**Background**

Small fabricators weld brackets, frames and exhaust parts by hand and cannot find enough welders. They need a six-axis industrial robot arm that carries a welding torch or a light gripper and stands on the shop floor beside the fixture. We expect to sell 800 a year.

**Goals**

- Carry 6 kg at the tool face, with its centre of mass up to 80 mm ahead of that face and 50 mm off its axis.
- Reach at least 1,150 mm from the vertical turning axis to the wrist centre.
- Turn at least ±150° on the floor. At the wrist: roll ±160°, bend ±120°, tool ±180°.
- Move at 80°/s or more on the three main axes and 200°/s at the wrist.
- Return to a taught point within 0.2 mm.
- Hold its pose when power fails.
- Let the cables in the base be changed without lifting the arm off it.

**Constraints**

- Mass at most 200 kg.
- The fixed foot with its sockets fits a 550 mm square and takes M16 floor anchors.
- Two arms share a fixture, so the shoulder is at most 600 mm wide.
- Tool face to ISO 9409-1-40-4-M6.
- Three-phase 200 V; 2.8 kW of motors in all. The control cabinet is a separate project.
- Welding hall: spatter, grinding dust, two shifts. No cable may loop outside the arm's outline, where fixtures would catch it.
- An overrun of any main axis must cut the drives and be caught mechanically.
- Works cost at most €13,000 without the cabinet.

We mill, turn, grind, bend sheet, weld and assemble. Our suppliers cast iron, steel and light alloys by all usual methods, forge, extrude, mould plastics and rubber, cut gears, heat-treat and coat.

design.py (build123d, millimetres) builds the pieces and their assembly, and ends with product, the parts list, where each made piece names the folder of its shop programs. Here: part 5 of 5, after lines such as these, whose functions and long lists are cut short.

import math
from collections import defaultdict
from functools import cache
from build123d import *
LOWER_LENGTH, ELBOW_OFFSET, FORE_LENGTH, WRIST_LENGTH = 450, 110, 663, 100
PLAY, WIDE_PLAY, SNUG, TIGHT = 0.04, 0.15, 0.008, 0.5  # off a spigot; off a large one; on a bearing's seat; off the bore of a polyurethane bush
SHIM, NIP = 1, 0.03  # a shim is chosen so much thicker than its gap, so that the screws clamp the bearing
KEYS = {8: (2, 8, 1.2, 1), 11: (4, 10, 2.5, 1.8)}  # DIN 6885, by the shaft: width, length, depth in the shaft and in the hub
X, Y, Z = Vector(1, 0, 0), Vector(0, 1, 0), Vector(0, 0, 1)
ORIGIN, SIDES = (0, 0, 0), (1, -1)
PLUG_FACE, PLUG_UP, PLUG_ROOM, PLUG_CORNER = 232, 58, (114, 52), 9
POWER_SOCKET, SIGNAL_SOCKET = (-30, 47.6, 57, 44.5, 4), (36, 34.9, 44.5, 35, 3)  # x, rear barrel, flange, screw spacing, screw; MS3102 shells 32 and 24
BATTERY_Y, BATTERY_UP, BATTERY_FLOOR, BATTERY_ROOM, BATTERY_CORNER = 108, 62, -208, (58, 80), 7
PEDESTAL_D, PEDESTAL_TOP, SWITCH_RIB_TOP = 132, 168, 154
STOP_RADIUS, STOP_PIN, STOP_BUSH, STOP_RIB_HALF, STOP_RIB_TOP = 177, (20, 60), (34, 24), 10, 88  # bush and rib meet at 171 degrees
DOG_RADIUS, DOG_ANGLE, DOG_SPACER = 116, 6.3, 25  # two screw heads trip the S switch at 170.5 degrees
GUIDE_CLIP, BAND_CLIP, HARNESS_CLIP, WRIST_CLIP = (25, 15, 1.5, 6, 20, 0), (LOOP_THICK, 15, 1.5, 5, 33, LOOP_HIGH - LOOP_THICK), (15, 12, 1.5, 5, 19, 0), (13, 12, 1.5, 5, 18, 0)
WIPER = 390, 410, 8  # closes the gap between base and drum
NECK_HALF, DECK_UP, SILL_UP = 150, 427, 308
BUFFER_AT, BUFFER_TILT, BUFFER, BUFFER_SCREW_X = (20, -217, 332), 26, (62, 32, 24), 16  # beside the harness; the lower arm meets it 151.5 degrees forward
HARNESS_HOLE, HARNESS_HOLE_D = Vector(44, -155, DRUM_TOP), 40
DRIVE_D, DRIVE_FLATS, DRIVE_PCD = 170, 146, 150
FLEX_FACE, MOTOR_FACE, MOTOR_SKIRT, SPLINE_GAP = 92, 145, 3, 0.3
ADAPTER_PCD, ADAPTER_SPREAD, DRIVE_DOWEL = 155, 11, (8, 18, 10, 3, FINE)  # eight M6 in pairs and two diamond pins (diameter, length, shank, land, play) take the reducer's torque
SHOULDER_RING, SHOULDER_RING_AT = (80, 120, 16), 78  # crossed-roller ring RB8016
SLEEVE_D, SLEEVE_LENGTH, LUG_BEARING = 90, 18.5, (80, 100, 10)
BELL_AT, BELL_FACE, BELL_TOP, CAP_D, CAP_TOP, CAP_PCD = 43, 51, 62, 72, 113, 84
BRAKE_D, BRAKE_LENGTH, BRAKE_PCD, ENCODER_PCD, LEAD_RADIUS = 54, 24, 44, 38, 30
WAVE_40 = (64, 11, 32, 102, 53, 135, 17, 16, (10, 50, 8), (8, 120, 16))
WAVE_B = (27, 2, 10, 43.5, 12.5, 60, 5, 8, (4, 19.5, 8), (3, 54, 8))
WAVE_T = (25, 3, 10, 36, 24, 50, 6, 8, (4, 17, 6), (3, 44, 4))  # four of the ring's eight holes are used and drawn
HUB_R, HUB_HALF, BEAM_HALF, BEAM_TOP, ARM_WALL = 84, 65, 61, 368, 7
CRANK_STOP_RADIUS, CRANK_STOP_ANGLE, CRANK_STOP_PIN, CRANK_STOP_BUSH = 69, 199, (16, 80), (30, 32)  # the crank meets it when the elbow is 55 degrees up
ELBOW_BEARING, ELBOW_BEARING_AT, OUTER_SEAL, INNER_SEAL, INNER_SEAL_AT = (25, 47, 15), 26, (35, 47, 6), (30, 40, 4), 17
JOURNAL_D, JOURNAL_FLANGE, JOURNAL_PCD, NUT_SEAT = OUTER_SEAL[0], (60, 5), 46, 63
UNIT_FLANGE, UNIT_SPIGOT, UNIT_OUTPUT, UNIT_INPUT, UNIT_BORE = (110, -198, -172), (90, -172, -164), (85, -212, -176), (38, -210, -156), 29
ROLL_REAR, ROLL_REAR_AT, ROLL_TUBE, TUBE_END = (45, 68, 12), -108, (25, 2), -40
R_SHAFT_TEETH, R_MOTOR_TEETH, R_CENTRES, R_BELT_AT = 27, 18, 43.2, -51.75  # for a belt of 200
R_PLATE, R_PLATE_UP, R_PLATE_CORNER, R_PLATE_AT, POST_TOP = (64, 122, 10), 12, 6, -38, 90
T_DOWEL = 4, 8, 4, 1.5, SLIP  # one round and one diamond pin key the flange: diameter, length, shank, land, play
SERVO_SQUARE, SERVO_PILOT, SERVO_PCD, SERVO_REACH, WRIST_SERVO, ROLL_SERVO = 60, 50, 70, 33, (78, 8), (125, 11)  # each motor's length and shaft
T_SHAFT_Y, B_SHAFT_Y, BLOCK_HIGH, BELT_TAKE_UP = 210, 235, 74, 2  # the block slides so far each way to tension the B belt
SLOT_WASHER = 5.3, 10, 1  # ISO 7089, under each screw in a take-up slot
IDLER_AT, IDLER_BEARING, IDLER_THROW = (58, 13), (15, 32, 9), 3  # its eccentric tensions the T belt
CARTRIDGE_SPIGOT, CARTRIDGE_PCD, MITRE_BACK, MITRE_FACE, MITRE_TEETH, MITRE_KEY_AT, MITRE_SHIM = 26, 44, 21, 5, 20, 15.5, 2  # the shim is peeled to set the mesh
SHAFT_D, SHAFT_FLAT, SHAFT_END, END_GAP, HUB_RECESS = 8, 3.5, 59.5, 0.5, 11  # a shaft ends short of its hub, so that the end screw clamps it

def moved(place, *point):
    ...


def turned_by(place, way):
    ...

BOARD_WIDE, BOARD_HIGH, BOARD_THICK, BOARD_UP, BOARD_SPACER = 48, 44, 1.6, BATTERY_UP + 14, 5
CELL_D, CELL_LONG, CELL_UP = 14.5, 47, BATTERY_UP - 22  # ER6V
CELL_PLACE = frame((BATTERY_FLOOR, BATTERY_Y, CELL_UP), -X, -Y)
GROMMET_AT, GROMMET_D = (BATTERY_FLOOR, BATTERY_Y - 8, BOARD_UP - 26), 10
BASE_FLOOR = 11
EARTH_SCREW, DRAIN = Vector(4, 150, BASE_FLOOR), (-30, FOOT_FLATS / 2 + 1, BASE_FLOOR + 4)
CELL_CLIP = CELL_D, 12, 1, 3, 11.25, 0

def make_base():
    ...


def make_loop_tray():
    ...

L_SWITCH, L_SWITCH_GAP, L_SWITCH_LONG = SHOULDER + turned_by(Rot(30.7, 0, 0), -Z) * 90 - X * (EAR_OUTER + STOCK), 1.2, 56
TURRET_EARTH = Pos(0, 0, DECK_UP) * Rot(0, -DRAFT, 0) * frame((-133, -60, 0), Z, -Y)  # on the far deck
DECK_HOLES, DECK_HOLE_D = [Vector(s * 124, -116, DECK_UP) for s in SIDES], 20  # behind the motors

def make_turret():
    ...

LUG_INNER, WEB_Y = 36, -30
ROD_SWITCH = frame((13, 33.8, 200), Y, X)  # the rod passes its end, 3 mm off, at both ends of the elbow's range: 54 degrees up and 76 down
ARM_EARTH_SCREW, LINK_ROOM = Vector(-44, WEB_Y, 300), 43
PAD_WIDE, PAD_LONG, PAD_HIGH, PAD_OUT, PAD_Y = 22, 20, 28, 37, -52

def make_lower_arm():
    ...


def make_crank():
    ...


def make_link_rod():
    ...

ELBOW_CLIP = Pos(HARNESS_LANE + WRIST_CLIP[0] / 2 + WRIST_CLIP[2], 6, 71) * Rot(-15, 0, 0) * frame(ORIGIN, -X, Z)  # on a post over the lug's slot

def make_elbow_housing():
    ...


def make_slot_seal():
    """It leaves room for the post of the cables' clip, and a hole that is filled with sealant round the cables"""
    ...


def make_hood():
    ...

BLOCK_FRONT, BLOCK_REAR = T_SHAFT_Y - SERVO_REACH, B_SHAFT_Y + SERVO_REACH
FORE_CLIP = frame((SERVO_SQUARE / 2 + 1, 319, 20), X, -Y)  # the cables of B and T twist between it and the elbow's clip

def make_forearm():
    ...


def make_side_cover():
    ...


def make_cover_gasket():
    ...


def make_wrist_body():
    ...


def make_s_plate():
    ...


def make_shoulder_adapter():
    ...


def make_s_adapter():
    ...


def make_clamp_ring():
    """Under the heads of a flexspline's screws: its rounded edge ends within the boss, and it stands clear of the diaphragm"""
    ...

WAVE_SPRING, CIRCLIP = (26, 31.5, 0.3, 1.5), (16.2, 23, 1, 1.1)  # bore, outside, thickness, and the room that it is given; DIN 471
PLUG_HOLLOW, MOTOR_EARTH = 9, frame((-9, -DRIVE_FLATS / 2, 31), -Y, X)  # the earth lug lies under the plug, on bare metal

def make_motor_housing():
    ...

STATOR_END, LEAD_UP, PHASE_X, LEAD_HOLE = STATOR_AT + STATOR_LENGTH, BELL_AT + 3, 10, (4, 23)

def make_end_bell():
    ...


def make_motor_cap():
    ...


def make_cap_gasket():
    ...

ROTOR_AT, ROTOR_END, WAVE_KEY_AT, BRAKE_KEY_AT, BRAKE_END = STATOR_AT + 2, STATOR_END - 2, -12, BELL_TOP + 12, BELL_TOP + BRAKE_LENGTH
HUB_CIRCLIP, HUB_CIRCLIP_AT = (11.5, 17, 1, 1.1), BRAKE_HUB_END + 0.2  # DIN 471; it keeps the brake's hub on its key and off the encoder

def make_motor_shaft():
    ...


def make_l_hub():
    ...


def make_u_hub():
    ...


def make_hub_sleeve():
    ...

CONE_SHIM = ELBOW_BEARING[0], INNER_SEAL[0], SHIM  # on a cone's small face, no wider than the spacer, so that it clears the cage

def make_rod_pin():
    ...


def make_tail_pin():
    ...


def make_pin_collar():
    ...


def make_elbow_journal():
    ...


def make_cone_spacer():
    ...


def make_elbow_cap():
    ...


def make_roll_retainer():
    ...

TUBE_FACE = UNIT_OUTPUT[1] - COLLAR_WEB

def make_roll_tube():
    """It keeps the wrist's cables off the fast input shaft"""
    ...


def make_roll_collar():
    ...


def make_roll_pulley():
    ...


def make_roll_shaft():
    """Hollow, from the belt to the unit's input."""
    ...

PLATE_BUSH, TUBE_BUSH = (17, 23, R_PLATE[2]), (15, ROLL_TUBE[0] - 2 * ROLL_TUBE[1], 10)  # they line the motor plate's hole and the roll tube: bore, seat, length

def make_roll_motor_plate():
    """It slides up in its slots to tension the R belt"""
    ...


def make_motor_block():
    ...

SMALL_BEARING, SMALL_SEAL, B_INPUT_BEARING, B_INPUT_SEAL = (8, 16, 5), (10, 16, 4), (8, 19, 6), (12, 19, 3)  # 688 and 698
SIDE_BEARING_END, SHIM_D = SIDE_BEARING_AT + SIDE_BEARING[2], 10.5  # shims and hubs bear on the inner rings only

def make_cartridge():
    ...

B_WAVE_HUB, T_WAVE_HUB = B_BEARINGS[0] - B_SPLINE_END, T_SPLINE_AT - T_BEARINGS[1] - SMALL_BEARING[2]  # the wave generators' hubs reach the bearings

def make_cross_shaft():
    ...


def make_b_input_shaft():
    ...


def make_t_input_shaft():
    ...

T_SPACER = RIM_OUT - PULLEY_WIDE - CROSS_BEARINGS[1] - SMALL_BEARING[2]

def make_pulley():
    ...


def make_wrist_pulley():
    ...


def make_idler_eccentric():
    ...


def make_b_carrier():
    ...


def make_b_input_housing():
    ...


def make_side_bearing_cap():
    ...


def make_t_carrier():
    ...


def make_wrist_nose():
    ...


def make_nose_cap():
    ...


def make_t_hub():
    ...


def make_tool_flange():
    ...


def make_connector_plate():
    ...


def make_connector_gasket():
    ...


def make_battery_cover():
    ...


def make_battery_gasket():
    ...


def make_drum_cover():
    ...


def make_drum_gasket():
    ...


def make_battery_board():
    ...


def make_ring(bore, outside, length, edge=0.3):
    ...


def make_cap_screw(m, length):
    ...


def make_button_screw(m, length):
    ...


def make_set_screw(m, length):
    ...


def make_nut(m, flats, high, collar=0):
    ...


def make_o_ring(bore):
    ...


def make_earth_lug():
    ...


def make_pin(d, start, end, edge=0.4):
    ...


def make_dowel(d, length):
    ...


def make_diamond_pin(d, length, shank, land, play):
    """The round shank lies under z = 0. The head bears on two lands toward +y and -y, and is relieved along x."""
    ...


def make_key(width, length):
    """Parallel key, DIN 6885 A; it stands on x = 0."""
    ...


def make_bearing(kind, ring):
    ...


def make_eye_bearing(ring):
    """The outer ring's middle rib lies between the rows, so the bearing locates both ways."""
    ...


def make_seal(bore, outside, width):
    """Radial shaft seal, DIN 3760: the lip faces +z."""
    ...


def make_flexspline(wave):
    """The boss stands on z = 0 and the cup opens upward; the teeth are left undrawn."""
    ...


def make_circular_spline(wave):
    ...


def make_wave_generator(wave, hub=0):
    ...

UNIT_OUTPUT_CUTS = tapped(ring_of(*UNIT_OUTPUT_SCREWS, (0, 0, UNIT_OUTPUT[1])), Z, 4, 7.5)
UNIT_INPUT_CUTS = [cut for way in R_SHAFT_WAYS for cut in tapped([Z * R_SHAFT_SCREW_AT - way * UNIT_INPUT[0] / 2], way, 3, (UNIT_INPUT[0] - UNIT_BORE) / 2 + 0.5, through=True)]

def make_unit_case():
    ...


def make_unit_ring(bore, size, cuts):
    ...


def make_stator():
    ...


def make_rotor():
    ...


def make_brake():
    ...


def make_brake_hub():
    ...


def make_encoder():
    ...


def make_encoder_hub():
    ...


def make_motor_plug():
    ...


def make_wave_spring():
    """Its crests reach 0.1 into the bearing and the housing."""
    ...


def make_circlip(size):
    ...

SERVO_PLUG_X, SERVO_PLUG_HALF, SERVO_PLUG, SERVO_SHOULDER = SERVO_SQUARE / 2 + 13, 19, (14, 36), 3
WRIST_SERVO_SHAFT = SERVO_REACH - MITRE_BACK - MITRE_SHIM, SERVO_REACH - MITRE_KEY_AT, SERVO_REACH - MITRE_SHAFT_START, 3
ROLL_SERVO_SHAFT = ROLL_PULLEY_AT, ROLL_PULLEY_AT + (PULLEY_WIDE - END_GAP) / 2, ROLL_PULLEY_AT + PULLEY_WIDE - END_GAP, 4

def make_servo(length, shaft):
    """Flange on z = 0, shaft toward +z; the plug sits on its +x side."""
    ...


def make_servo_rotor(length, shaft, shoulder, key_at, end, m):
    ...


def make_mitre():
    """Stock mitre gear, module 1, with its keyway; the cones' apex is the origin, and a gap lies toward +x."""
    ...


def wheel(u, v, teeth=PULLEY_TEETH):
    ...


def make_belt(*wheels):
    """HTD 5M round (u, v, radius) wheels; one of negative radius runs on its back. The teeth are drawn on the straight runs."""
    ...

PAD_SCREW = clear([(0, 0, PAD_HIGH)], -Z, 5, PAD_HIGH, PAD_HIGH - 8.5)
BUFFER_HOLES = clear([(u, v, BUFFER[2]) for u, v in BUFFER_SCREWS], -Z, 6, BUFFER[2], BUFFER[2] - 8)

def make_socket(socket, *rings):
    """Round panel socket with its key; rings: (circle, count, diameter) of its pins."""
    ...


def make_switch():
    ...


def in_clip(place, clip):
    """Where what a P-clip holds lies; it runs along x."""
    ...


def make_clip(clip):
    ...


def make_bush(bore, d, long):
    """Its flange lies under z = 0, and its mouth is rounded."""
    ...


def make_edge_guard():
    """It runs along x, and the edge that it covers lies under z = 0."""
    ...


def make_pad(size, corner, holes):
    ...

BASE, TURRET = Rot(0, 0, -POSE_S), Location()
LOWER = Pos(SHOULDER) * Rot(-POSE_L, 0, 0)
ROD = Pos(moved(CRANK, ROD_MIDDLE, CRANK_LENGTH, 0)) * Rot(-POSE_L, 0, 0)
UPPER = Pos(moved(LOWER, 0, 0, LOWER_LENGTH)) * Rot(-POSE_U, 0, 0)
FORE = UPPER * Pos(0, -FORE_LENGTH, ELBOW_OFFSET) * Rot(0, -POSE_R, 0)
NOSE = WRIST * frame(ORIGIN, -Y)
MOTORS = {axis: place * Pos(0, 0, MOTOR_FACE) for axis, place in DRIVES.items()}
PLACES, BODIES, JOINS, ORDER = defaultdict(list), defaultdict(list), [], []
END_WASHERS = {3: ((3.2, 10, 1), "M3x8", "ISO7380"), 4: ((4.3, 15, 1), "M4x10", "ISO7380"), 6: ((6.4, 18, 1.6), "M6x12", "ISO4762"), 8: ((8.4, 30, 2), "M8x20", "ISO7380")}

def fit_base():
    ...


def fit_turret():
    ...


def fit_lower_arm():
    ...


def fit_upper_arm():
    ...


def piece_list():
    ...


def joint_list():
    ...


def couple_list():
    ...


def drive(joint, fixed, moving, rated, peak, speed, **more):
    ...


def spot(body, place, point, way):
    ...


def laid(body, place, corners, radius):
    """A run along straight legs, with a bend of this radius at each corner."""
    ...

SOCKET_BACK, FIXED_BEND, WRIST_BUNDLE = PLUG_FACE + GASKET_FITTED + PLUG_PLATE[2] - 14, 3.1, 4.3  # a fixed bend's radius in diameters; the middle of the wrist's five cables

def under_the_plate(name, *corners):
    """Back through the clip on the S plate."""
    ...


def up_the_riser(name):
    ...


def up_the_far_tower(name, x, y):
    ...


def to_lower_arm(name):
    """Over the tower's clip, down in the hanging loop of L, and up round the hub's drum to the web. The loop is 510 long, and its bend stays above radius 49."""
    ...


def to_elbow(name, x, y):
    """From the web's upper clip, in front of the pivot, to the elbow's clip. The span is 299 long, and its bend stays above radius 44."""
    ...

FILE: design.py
def cable_list():
    cables = []

    def cable(d, *runs, finish="black rubber"):
        through = [[body, [round(v, 2) for v in point], [round(v, 4) for v in way]] for run in runs for body, point, way in run]
        cables.append({"d": d, "finish": finish, "through": through})

    def onward(d, run, place, straight, *corners, finish="black rubber"):
        """The run, and from its end on: first so far straight ahead, then by these corners."""
        body, point, way = run[-1]
        start, ahead = (moved(place.inverse(), *p) for p in (point, point + way * straight))
        cable(d, run, laid(body, place, [start, ahead, *corners], d * FIXED_BEND)[1:], finish=finish)

    # The three large motors
    onward(8, up_the_riser("S"), TURRET, 28, (62, -114, 250), (62, -82, 254), (21, -82, 270))
    near_tower = under_the_plate("U", (42, -175, 178), (110, -122, 178), DECK_HOLES[0] - Z * 120, DECK_HOLES[0])
    for side, run, hole in zip(SIDES, (near_tower, up_the_far_tower("L", 2, 0)), DECK_HOLES):
        onward(8, run, TURRET, 91, (side * (MOTOR_FACE + 10.5), hole.Y, DECK_UP + 91))
    # The three small ones; the cables of B and T twist side by side over the 360 between the elbow's clip and the forearm's
    plug_x, plug_y = SERVO_PLUG_X - 6.5, R_PLATE_AT + R_PLATE[2] + sum(SERVO_PLUG) / 2
    onward(6, to_elbow("R", 3.5, 0), UPPER, 12, (plug_x, plug_y, 110), (plug_x, plug_y, ELBOW_OFFSET + R_CENTRES - SERVO_PLUG_HALF), finish="blue rubber")
    for axis, side in zip("TB", SIDES):
        run, lane, clip = to_elbow(axis, -1.75, 3 * side), Z * 3.2 * side, in_clip(FORE_CLIP, WRIST_CLIP).position
        start, way = moved(UPPER.inverse(), *run[-1][1]), turned_by(ELBOW_CLIP, X)
        run += laid("upper arm", UPPER, [start, start + way * ((ELBOW_OFFSET + lane.Z - start.Z) / way.Z), lane + (0, -24, ELBOW_OFFSET), lane + (0, TUBE_END, ELBOW_OFFSET)], 6 * FIXED_BEND)[1:]
        run += [spot("forearm", FORE, point + lane, -Y) for point in (Y * (FORE_LENGTH + TUBE_FACE - 3), clip + Y * 6, clip - Y * 6)]
        tail = [(clip.X, 280, 32), (plug_x, 200, 32), (plug_x, 176, 15), (plug_x, BLOCK_FRONT - SERVO_PLUG[0], 15)] if axis == "T" else [(clip.X, BLOCK_REAR + SERVO_PLUG[1], clip.Z + lane.Z)]
        onward(6, run, FORE, 5, *tail, finish="blue rubber")
    # The motors' cables are opened behind the power socket, and their screened encoder pairs cross to the signal socket
    signal, power, z = SIGNAL_SOCKET[0], POWER_SOCKET[0], PLUG_UP + 10
    cable(6, laid("base", BASE, [(signal, SOCKET_BACK, z), (signal, 201, z), (power, 201, z), (power, SOCKET_BACK, z)], 19), finish="grey rubber")
    # Overtravel switches of S, L and the linkage
    x, z, floor = signal + 14, SWITCH_RIB_TOP + 4, BASE_FLOOR + 5
    cable(3, laid("base", BASE, [(x, SOCKET_BACK, PLUG_UP - 4), (x, 186, PLUG_UP - 4), (x, 166, floor), (17, 150, floor), (17, 84, floor), (17, 84, z), (6, 84, z)], 3 * FIXED_BEND))
    _, y, z = L_SWITCH
    onward(3, up_the_far_tower("L switch", -3.6, -1.6), TURRET, z - DECK_UP, (-142, -134, z), (-140, y, z), (-HUB_HALF - L_SWITCH_GAP - L_SWITCH_LONG, y, z))
    x, y, z = moved(ROD_SWITCH, 15, 0, 4)
    onward(3, to_lower_arm("rod switch"), LOWER, 10, (-10, WEB_Y + 3, 184), (x + 14, WEB_Y + 3, 184), (x + 14, y, z), (x, y, z))
    # Earth: from the power socket to a lug on the base, the turret and the lower arm. Each motor's earth core ends on its housing, and so earths the elbow and the forearm.
    lug, x = EARTH_SCREW + Vector(0, 16, 2.5), power + 17
    cable(3, laid("base", BASE, [(x, SOCKET_BACK, PLUG_UP - 12), (x, 194, PLUG_UP - 12), lug + Y * 14, lug], 3 * FIXED_BEND), finish="green rubber")
    lug = moved(TURRET_EARTH, 16, 0, 2.5)
    onward(3, up_the_far_tower("turret earth", -3.6, 1.6), TURRET, 24, lug - Y * 12, lug, finish="green rubber")
    lug = ARM_EARTH_SCREW + Vector(0, 2.5, -16)
    onward(3, to_lower_arm("arm earth"), LOWER, 20, lug - Z * 80, lug, finish="green rubber")
    # Battery to board, and board to the encoders' wires behind the signal socket
    board = BATTERY_FLOOR - BOARD_SPACER - BOARD_THICK
    for side, x, pin, colour in ((1, -231, 118, "red"), (-1, -234, 116, "black")):
        pole = moved(in_clip(CELL_PLACE, CELL_CLIP), -side * CELL_LONG / 2, 0, 0)
        bend = pole + Y * side * 4.2
        cable(1.2, laid("base", BASE, [pole, bend, (x, bend.Y, CELL_UP), (x, pin, 63), (board, pin, 63)], 3.8), finish=colour + " rubber")
    cable(2, laid("base", BASE, [(board, 99, 63), (-230, 99, 63), (-230, 100, 50), (-160, 100, 50), (-100, 146, 44), (signal - 9, 150, 44), (signal - 9, 170, PLUG_UP), (signal - 9, SOCKET_BACK, PLUG_UP)], 6.3), finish="red rubber")
    # In each large motor: from the plug to the rear end winding through a sleeve, to the earth lug on the housing, the brake and the encoder
    for at in MOTORS.values():
        pins, lug = -DRIVE_FLATS / 2 - PLUG_HOLLOW, moved(MOTOR_EARTH, 16, 0, 2.5)
        for u, v, y in ((-0.75, -0.45, -44), (0.75, -0.45, -44), (0, 0.85, -41)):
            cable(1.4, laid("turret", at, [(PHASE_X + u, pins, LEAD_UP + v), (PHASE_X + u, y, LEAD_UP + v), (PHASE_X + u, y, STATOR_END)], 4.3), finish="red rubber")
        cable(2, laid("turret", at, [(lug.X + 6.3, pins, lug.Z), lug + X * 6.3, lug], 6.2), finish="green rubber")
        cable(1.6, laid("turret", at, [(-1, pins, LEAD_UP), (-1, -26.4, LEAD_UP), (-1, -26.4, BELL_TOP)], 5.5))
        cable(1.6, laid("turret", at, [(1, pins, LEAD_UP), (1, -LEAD_RADIUS, LEAD_UP), (1, -LEAD_RADIUS, BRAKE_END + 9), (1, -23, BRAKE_END + 9)], 5.3))
    return cables


if __name__ == "__main__":
    fit_base()
    fit_turret()
    fit_lower_arm()
    fit_upper_arm()

    def each(piece, shape):
        return [place * shape for place in PLACES[piece]]

    assembly = Compound(children=[
        *each("Base", make_base()),  # Base
        *each("Connector gasket", make_connector_gasket()),  # Connector gasket
        *each("Connector plate", make_connector_plate()),  # Connector plate
        *each("Battery board", make_battery_board()),  # Battery board
        *each("Battery gasket", make_battery_gasket()),  # Battery gasket
        *each("Battery cover", make_battery_cover()),  # Battery cover
        *each("Turret", make_turret()),  # Turret
        *each("Loop tray", make_loop_tray()),  # Loop tray
        *each("Drum gasket", make_drum_gasket()),  # Drum gasket
        *each("Drum cover", make_drum_cover()),  # Drum cover
        *each("S plate", make_s_plate()),  # S plate
        *each("S adapter", make_s_adapter()),  # S adapter
        *each("Clamp ring", make_clamp_ring()),  # Clamp ring
        *each("Motor shaft", make_motor_shaft()),  # Motor shaft
        *each("Motor housing", make_motor_housing()),  # Motor housing
        *each("End bell", make_end_bell()),  # End bell
        *each("Cap gasket", make_cap_gasket()),  # Cap gasket
        *each("Motor cap", make_motor_cap()),  # Motor cap
        *each("Link rod", make_link_rod()),  # Link rod
        *each("Crank", make_crank()),  # Crank
        *each("Rod pin", make_rod_pin()),  # Rod pin
        *each("Tail pin", make_tail_pin()),  # Tail pin
        *each("Pin collar", make_pin_collar()),  # Pin collar
        *each("Lower arm", make_lower_arm()),  # Lower arm
        *each("Hub sleeve", make_hub_sleeve()),  # Hub sleeve
        *each("L hub", make_l_hub()),  # L hub
        *each("Shoulder adapter", make_shoulder_adapter()),  # Shoulder adapter
        *each("U hub", make_u_hub()),  # U hub
        *each("Elbow housing", make_elbow_housing()),  # Elbow housing
        *each("Slot seal", make_slot_seal()),  # Slot seal
        *each("Cone spacer", make_cone_spacer()),  # Cone spacer
        *each("Roll shaft", make_roll_shaft()),  # Roll shaft
        *each("Roll retainer", make_roll_retainer()),  # Roll retainer
        *each("Forearm", make_forearm()),  # Forearm
        *each("Wrist body", make_wrist_body()),  # Wrist body
        *each("T carrier", make_t_carrier()),  # T carrier
        *each("T input shaft", make_t_input_shaft()),  # T input shaft
        *each("Wrist nose", make_wrist_nose()),  # Wrist nose
        *each("T hub", make_t_hub()),  # T hub
        *each("Nose cap", make_nose_cap()),  # Nose cap
        *each("Tool flange", make_tool_flange()),  # Tool flange
        *each("B carrier", make_b_carrier()),  # B carrier
        *each("B input housing", make_b_input_housing()),  # B input housing
        *each("B input shaft", make_b_input_shaft()),  # B input shaft
        *each("Cartridge", make_cartridge()),  # Cartridge
        *each("Cross shaft", make_cross_shaft()),  # Cross shaft
        *each("Side bearing cap", make_side_bearing_cap()),  # Side bearing cap
        *each("Motor block", make_motor_block()),  # Motor block
        *each("Pulley", make_pulley()),  # Pulley
        *each("Wrist pulley", make_wrist_pulley()),  # Wrist pulley
        *each("Idler eccentric", make_idler_eccentric()),  # Idler eccentric
        *each("Cover gasket", make_cover_gasket()),  # Cover gasket
        *each("Side cover", make_side_cover()),  # Side cover
        *each("Roll tube", make_roll_tube()),  # Roll tube
        *each("Roll collar", make_roll_collar()),  # Roll collar
        *each("Roll pulley", make_roll_pulley()),  # Roll pulley
        *each("Roll motor plate", make_roll_motor_plate()),  # Roll motor plate
        *each("Hood", make_hood()),  # Hood
        *each("Elbow journal", make_elbow_journal()),  # Elbow journal
        *each("Elbow cap", make_elbow_cap()),  # Elbow cap
        *each("Overtravel switch", make_switch()),  # Overtravel switch
        *each("Earth lug", make_earth_lug()),  # Earth lug
        *each("Guide clip", make_clip(GUIDE_CLIP)),  # Guide clip
        *each("Wiper", make_seal(*WIPER)),  # Wiper
        *each("Power socket", make_socket(POWER_SOCKET, (34, 20, 1.6), (20, 10, 2.4))),  # Power socket
        *each("Signal socket", make_socket(SIGNAL_SOCKET, (24, 16, 1.6), (12, 8, 1.6))),  # Signal socket
        *each("Grommet", make_ring(2, GROMMET_D + 1.4, 8)),  # Grommet
        *each("Board spacer", make_ring(3.2, 6, BOARD_SPACER, 0)),  # Board spacer
        *each("Battery clip", make_clip(CELL_CLIP)),  # Battery clip
        *each("Battery", make_pin(CELL_D, -CELL_LONG / 2, CELL_LONG / 2)),  # Battery
        *each("Bearing RU148 inner", make_bearing("RU148", "inner")),  # Bearing RU148 inner
        *each("Bearing RU148 outer", make_bearing("RU148", "outer")),  # Bearing RU148 outer
        *each("Dowel 20x60", make_dowel(*STOP_PIN)),  # Dowel 20x60
        *each("Stop buffer", make_ring(STOP_PIN[0] - TIGHT, *STOP_BUSH)),  # Stop buffer
        *each("Dog spacer", make_ring(8.4, 16, DOG_SPACER)),  # Dog spacer
        *each("Deck grommet", make_ring(13, DECK_HOLE_D + 1.4, 10)),  # Deck grommet
        *each("Drum grommet", make_ring(23, HARNESS_HOLE_D + 2.4, 10)),  # Drum grommet
        *each("Front buffer", make_pad(BUFFER, 6, BUFFER_HOLES)),  # Front buffer
        *each("Stop pad", make_pad((PAD_WIDE, PAD_LONG, PAD_HIGH), 1.5, PAD_SCREW)),  # Stop pad
        *each("Harness clip", make_clip(HARNESS_CLIP)),  # Harness clip
        *each("Wrist clip", make_clip(WRIST_CLIP)),  # Wrist clip
        *each("Band clip", make_clip(BAND_CLIP)),  # Band clip
        *each("Plate bush", make_bush(*PLATE_BUSH)),  # Plate bush
        *each("Tube bush", make_bush(*TUBE_BUSH)),  # Tube bush
        *each("Edge guard", make_edge_guard()),  # Edge guard
        *each("S flexspline", make_flexspline(WAVE_40)),  # S flexspline
        *each("O-ring 131", make_o_ring(131)),  # O-ring 131
        *each("Diamond pin 8x18", make_diamond_pin(*DRIVE_DOWEL)),  # Diamond pin 8x18
        *each("Rotor", make_rotor()),  # Rotor
        *each("Seal 20", make_seal(20, 30, 4)),  # Seal 20
        *each("Bearing 6804 inner", make_bearing("6804", "inner")),  # Bearing 6804 inner
        *each("Bearing 6804 outer", make_bearing("6804", "outer")),  # Bearing 6804 outer
        *each("Bearing 6003 inner", make_bearing("6003", "inner")),  # Bearing 6003 inner
        *each("Bearing 6003 outer", make_bearing("6003", "outer")),  # Bearing 6003 outer
        *each("Stator", make_stator()),  # Stator
        *each("Wave spring", make_wave_spring()),  # Wave spring
        *each("Circlip 17", make_circlip(CIRCLIP)),  # Circlip 17
        *each("Circlip 12", make_circlip(HUB_CIRCLIP)),  # Circlip 12
        *each("Shim 28", make_ring(28, 35 - WIDE_PLAY, SHIM, 0)),  # Shim 28
        *each("Lead sleeve", make_ring(3.2, LEAD_HOLE[0], LEAD_HOLE[1] + 3, 0)),  # Lead sleeve
        *each("Key 4x14", make_key(4, 14)),  # Key 4x14
        *each("Brake", make_brake()),  # Brake
        *each("Brake hub", make_brake_hub()),  # Brake hub
        *each("Encoder", make_encoder()),  # Encoder
        *each("Encoder hub", make_encoder_hub()),  # Encoder hub
        *each("Motor plug", make_motor_plug()),  # Motor plug
        *each("S circular spline", make_circular_spline(WAVE_40)),  # S circular spline
        *each("O-ring 135", make_o_ring(WAVE_40[5])),  # O-ring 135
        *each("Key 5x16", make_key(5, 16)),  # Key 5x16
        *each("S wave generator", make_wave_generator(WAVE_40)),  # S wave generator
        *each("End washer M6", make_ring(*END_WASHERS[6][0], 0)),  # End washer M6
        *each("Bearing NNF5005 inner", make_eye_bearing("inner")),  # Bearing NNF5005 inner
        *each("Bearing NNF5005 outer", make_eye_bearing("outer")),  # Bearing NNF5005 outer
        *each("End washer M8", make_ring(*END_WASHERS[8][0], 0)),  # End washer M8
        *each("Crank buffer", make_ring(CRANK_STOP_PIN[0] - TIGHT, *CRANK_STOP_BUSH)),  # Crank buffer
        *each("Dowel 16x80", make_dowel(*CRANK_STOP_PIN)),  # Dowel 16x80
        *each("Bearing 6816 inner", make_bearing("6816", "inner")),  # Bearing 6816 inner
        *each("Bearing 6816 outer", make_bearing("6816", "outer")),  # Bearing 6816 outer
        *each("L switch", make_pin(8, 0, L_SWITCH_LONG)),  # L switch
        *each("Seal 90", make_seal(SLEEVE_D, 110, 6)),  # Seal 90
        *each("Shim 80", make_ring(SHOULDER_RING[0], SLEEVE_D, SHIM, 0)),  # Shim 80
        *each("Shim 110", make_ring(110, SHOULDER_RING[1] - WIDE_PLAY, SHIM, 0)),  # Shim 110
        *each("Bearing RB8016 inner", make_bearing("RB8016", "inner")),  # Bearing RB8016 inner
        *each("Bearing RB8016 outer", make_bearing("RB8016", "outer")),  # Bearing RB8016 outer
        *each("Shoulder flexspline", make_flexspline(WAVE_40)),  # Shoulder flexspline
        *each("O-ring 116", make_o_ring(116)),  # O-ring 116
        *each("Shoulder circular spline", make_circular_spline(WAVE_40)),  # Shoulder circular spline
        *each("Shoulder wave generator", make_wave_generator(WAVE_40)),  # Shoulder wave generator
        *each("Bearing 32005 inner", make_bearing("32005", "inner")),  # Bearing 32005 inner
        *each("Bearing 32005 outer", make_bearing("32005", "outer")),  # Bearing 32005 outer
        *each("Seal 30", make_seal(*INNER_SEAL)),  # Seal 30
        *each("Seal 35", make_seal(*OUTER_SEAL)),  # Seal 35
        *each("Shim 25", make_ring(ELBOW_BEARING[0], JOURNAL_D - WIDE_PLAY, SHIM, 0)),  # Shim 25
        *each("Cone shim", make_ring(*CONE_SHIM, 0)),  # Cone shim
        *each("R unit case", make_unit_case()),  # R unit case
        *each("R unit output", make_unit_ring(UNIT_INPUT[0] + 0.4, UNIT_OUTPUT, UNIT_OUTPUT_CUTS)),  # R unit output
        *each("R unit input", make_unit_ring(UNIT_BORE, UNIT_INPUT, UNIT_INPUT_CUTS)),  # R unit input
        *each("Bearing 6909 inner", make_bearing("6909", "inner")),  # Bearing 6909 inner
        *each("Bearing 6909 outer", make_bearing("6909", "outer")),  # Bearing 6909 outer
        *each("Bearing 6713 inner", make_bearing("6713", "inner")),  # Bearing 6713 inner
        *each("Bearing 6713 outer", make_bearing("6713", "outer")),  # Bearing 6713 outer
        *each("Bearing 688 inner", make_bearing("688", "inner")),  # Bearing 688 inner
        *each("Bearing 688 outer", make_bearing("688", "outer")),  # Bearing 688 outer
        *each("Mitre gear", make_mitre()),  # Mitre gear
        *each("Shim 8", make_ring(SHAFT_D + PLAY, SHIM_D, MITRE_SHIM, 0)),  # Shim 8
        *each("Spacer 8", make_ring(SHAFT_D + PLAY, SHIM_D, T_SPACER, 0)),  # Spacer 8
        *each("Key 2x8", make_key(*KEYS[SHAFT_D][:2])),  # Key 2x8
        *each("Key 4x10", make_key(*KEYS[ROLL_SERVO[1]][:2])),  # Key 4x10
        *each("End washer M3", make_ring(*END_WASHERS[3][0], 0)),  # End washer M3
        *each("End washer M4", make_ring(*END_WASHERS[4][0], 0)),  # End washer M4
        *each("Seal 10", make_seal(*SMALL_SEAL)),  # Seal 10
        *each("Seal 12", make_seal(*B_INPUT_SEAL)),  # Seal 12
        *each("T wave generator", make_wave_generator(WAVE_T, T_WAVE_HUB)),  # T wave generator
        *each("T circular spline", make_circular_spline(WAVE_T)),  # T circular spline
        *each("T flexspline", make_flexspline(WAVE_T)),  # T flexspline
        *each("Bearing RB3010 inner", make_bearing("RB3010", "inner")),  # Bearing RB3010 inner
        *each("Bearing RB3010 outer", make_bearing("RB3010", "outer")),  # Bearing RB3010 outer
        *each("Dowel 4x8", make_dowel(*T_DOWEL[:2])),  # Dowel 4x8
        *each("Diamond pin 4x8", make_diamond_pin(*T_DOWEL)),  # Diamond pin 4x8
        *each("B flexspline", make_flexspline(WAVE_B)),  # B flexspline
        *each("B wave generator", make_wave_generator(WAVE_B, B_WAVE_HUB)),  # B wave generator
        *each("B circular spline", make_circular_spline(WAVE_B)),  # B circular spline
        *each("Bearing 698 inner", make_bearing("698", "inner")),  # Bearing 698 inner
        *each("Bearing 698 outer", make_bearing("698", "outer")),  # Bearing 698 outer
        *each("Bearing 6806 inner", make_bearing("6806", "inner")),  # Bearing 6806 inner
        *each("Bearing 6806 outer", make_bearing("6806", "outer")),  # Bearing 6806 outer
        *each("Wrist motor", make_servo(*WRIST_SERVO)),  # Wrist motor
        *each("Wrist motor rotor", make_servo_rotor(*WRIST_SERVO, *WRIST_SERVO_SHAFT)),  # Wrist motor rotor
        *each("T belt", make_belt(wheel(0, 0), wheel(T_SHAFT_Y, 0), (*IDLER_AT, -IDLER_BEARING[1] / 2))),  # T belt
        *each("B belt", make_belt(wheel(0, 0), wheel(B_SHAFT_Y, 0))),  # B belt
        *each("R belt", make_belt(wheel(0, 0, R_SHAFT_TEETH), wheel(0, R_CENTRES, R_MOTOR_TEETH))),  # R belt
        *each("Bearing 6002 inner", make_bearing("6002", "inner")),  # Bearing 6002 inner
        *each("Bearing 6002 outer", make_bearing("6002", "outer")),  # Bearing 6002 outer
        *each("Roll motor", make_servo(*ROLL_SERVO)),  # Roll motor
        *each("Roll motor rotor", make_servo_rotor(*ROLL_SERVO, *ROLL_SERVO_SHAFT)),  # Roll motor rotor
        *each("Washer M5", make_ring(*SLOT_WASHER, 0)),  # Washer M5
        *each("Tie rod", make_pin(10, -150, 0)),  # Tie rod
        *each("Tie nut", make_nut(10, 16, 8.4, 3)),  # Tie nut
        *each("Cap screw M3x6", make_cap_screw(3, 6)),  # Cap screw M3x6
        *each("Cap screw M3x8", make_cap_screw(3, 8)),  # Cap screw M3x8
        *each("Cap screw M3x10", make_cap_screw(3, 10)),  # Cap screw M3x10
        *each("Cap screw M3x12", make_cap_screw(3, 12)),  # Cap screw M3x12
        *each("Cap screw M3x16", make_cap_screw(3, 16)),  # Cap screw M3x16
        *each("Cap screw M3x20", make_cap_screw(3, 20)),  # Cap screw M3x20
        *each("Cap screw M4x6", make_cap_screw(4, 6)),  # Cap screw M4x6
        *each("Cap screw M4x8", make_cap_screw(4, 8)),  # Cap screw M4x8
        *each("Cap screw M4x10", make_cap_screw(4, 10)),  # Cap screw M4x10
        *each("Cap screw M4x12", make_cap_screw(4, 12)),  # Cap screw M4x12
        *each("Cap screw M4x14", make_cap_screw(4, 14)),  # Cap screw M4x14
        *each("Cap screw M4x16", make_cap_screw(4, 16)),  # Cap screw M4x16
        *each("Cap screw M4x20", make_cap_screw(4, 20)),  # Cap screw M4x20
        *each("Cap screw M4x25", make_cap_screw(4, 25)),  # Cap screw M4x25
        *each("Cap screw M4x35", make_cap_screw(4, 35)),  # Cap screw M4x35
        *each("Cap screw M4x40", make_cap_screw(4, 40)),  # Cap screw M4x40
        *each("Cap screw M5x8", make_cap_screw(5, 8)),  # Cap screw M5x8
        *each("Cap screw M5x10", make_cap_screw(5, 10)),  # Cap screw M5x10
        *each("Cap screw M5x12", make_cap_screw(5, 12)),  # Cap screw M5x12
        *each("Cap screw M5x16", make_cap_screw(5, 16)),  # Cap screw M5x16
        *each("Cap screw M5x20", make_cap_screw(5, 20)),  # Cap screw M5x20
        *each("Cap screw M5x25", make_cap_screw(5, 25)),  # Cap screw M5x25
        *each("Cap screw M6x12", make_cap_screw(6, 12)),  # Cap screw M6x12
        *each("Cap screw M6x20", make_cap_screw(6, 20)),  # Cap screw M6x20
        *each("Cap screw M6x30", make_cap_screw(6, 30)),  # Cap screw M6x30
        *each("Cap screw M6x35", make_cap_screw(6, 35)),  # Cap screw M6x35
        *each("Cap screw M8x12", make_cap_screw(8, 12)),  # Cap screw M8x12
        *each("Cap screw M8x25", make_cap_screw(8, 25)),  # Cap screw M8x25
        *each("Cap screw M8x30", make_cap_screw(8, 30)),  # Cap screw M8x30
        *each("Cap screw M8x35", make_cap_screw(8, 35)),  # Cap screw M8x35
        *each("Cap screw M8x70", make_cap_screw(8, 70)),  # Cap screw M8x70
        *each("Cap screw M10x35", make_cap_screw(10, 35)),  # Cap screw M10x35
        *each("Cap screw M10x70", make_cap_screw(10, 70)),  # Cap screw M10x70
        *each("Cap screw M10x100", make_cap_screw(10, 100)),  # Cap screw M10x100
        *each("Button screw M3x8", make_button_screw(3, 8)),  # Button screw M3x8
        *each("Button screw M4x10", make_button_screw(4, 10)),  # Button screw M4x10
        *each("Button screw M4x20", make_button_screw(4, 20)),  # Button screw M4x20
        *each("Button screw M5x6", make_button_screw(5, 6)),  # Button screw M5x6
        *each("Button screw M5x12", make_button_screw(5, 12)),  # Button screw M5x12
        *each("Button screw M5x16", make_button_screw(5, 16)),  # Button screw M5x16
        *each("Button screw M6x8", make_button_screw(6, 8)),  # Button screw M6x8
        *each("Button screw M8x20", make_button_screw(8, 20)),  # Button screw M8x20
        *each("Button screw M10x12", make_button_screw(10, 12)),  # Button screw M10x12
        *each("Set screw M3x6", make_set_screw(3, 6)),  # Set screw M3x6
        *each("Set screw M5x5", make_set_screw(5, 5)),  # Set screw M5x5
        *each("Set screw M6x6", make_set_screw(6, 6)),  # Set screw M6x6
        *each("Set screw M8x8", make_set_screw(8, 8)),  # Set screw M8x8
        *each("Set screw M10x10", make_set_screw(10, 10)),  # Set screw M10x10
    ])

    product = {
        "name": "Six-axis welding and handling arm, 6 kg",
        "yearly": 800,
        "pieces": piece_list(),
        "bodies": dict(BODIES),
        # Screws and the L switch are set with thread locker, and plain joints round the grease rooms with liquid gasket; the hood's seam and the hole round the elbow's cables are filled with elastic sealant. None of these is listed
        "joins": JOINS,
        "joints": joint_list(),
        "loops": [{"between": ["rod", "upper arm"], "at": list(moved(ROD, 0, 0, LOWER_LENGTH)), "axis": [1, 0, 0]}],
        "couples": couple_list(),
        "drives": [
            drive("S", "Stator-1", "Rotor", 319, 802, 110), drive("L", "Stator-2", "Rotor", 382, 841, 90), drive("U", "Stator-3", "Rotor", 382, 841, 110),
            drive("R", "Roll motor-1", "Roll motor rotor", 26, 80, 240), drive("B", "Wrist motor-2", "Wrist motor rotor", 14, 29, 240), drive("T", "Wrist motor-1", "Wrist motor rotor", 7, 23, 400, **{"with": "B"}),
        ],
        "tools": [{"on": "Tool flange-1", "at": list(moved(NOSE, 0, 0, WRIST_LENGTH)), "payload_kg": 6}],
        # Rails, all from the cabinet through the two sockets: 200 V three-phase from six amplifiers (S, L, U 5 A, 15 A peak; R 1.6 A, 4.8 peak; B, T 0.9 A, 2.8 peak);
        # 24 V, 2.5 A for the six brakes, from a contact of the servo contactor, and for the switches; 5 V, 1 A for the six encoders; 3.6 V from the battery board to the encoders.
        # One cable a motor holds its three phases and earth, its own brake pair, and screened pairs for the encoder. Fuses and breakers are in the cabinet.
        # The power socket takes the 9 phases of S, L and U and the earth on its 23 A poles, and the wrist's 9 phases, 6 brakes and their return on 13 A poles, so each brake can be released alone.
        # The signal socket, of another size, takes 12 data wires, 5 V, the screens and 3 poles for the switches in series.
        # The overtravel switches of S, L and the linkage go through it to the cabinet's stop circuit, which drops the contactor and so the drives and brakes.
        # All moving cables are robot cable, good for bends of 6 diameters and for twisting 180 degrees in 300. They are clamped on both sides of S, L, the elbow and R, and slide in a braided nylon sleeve between the clamps.
        # In the turret's window, in front of the elbow's pivot and on the leads behind the shoulder motors, the sleeve is silicone-coated glass, against spatter.
        # At the elbow it ends below the slot's rubber plate, so that the sealant meets the cables themselves.
        # The harness is laced, and pulled in with its contacts crimped on; the plugs' shells are fitted last. Laces and sleeves are left undrawn
        "cables": cable_list(),
        "order": ORDER,
        "show": [
            {"move": {"S": -60, "L": 35, "U": -70, "B": 40}, "seconds": 1.5},
            {"move": {"S": 45, "L": 70, "U": -45, "R": -60, "B": 60, "T": 200}, "seconds": 1.8},
            {"move": {"L": -10, "U": 35, "R": 120, "B": -90, "T": -160}, "seconds": 1.5},
            {"move": {"S": 0, "L": 0, "U": 0, "R": 0, "B": 0, "T": 0}, "seconds": 1.4},
        ],
        "stands": False,
        "mounted": ["Base-1"],
        "spec": {"grams": 180000, "volts": 200, "watts": 2800},
    }
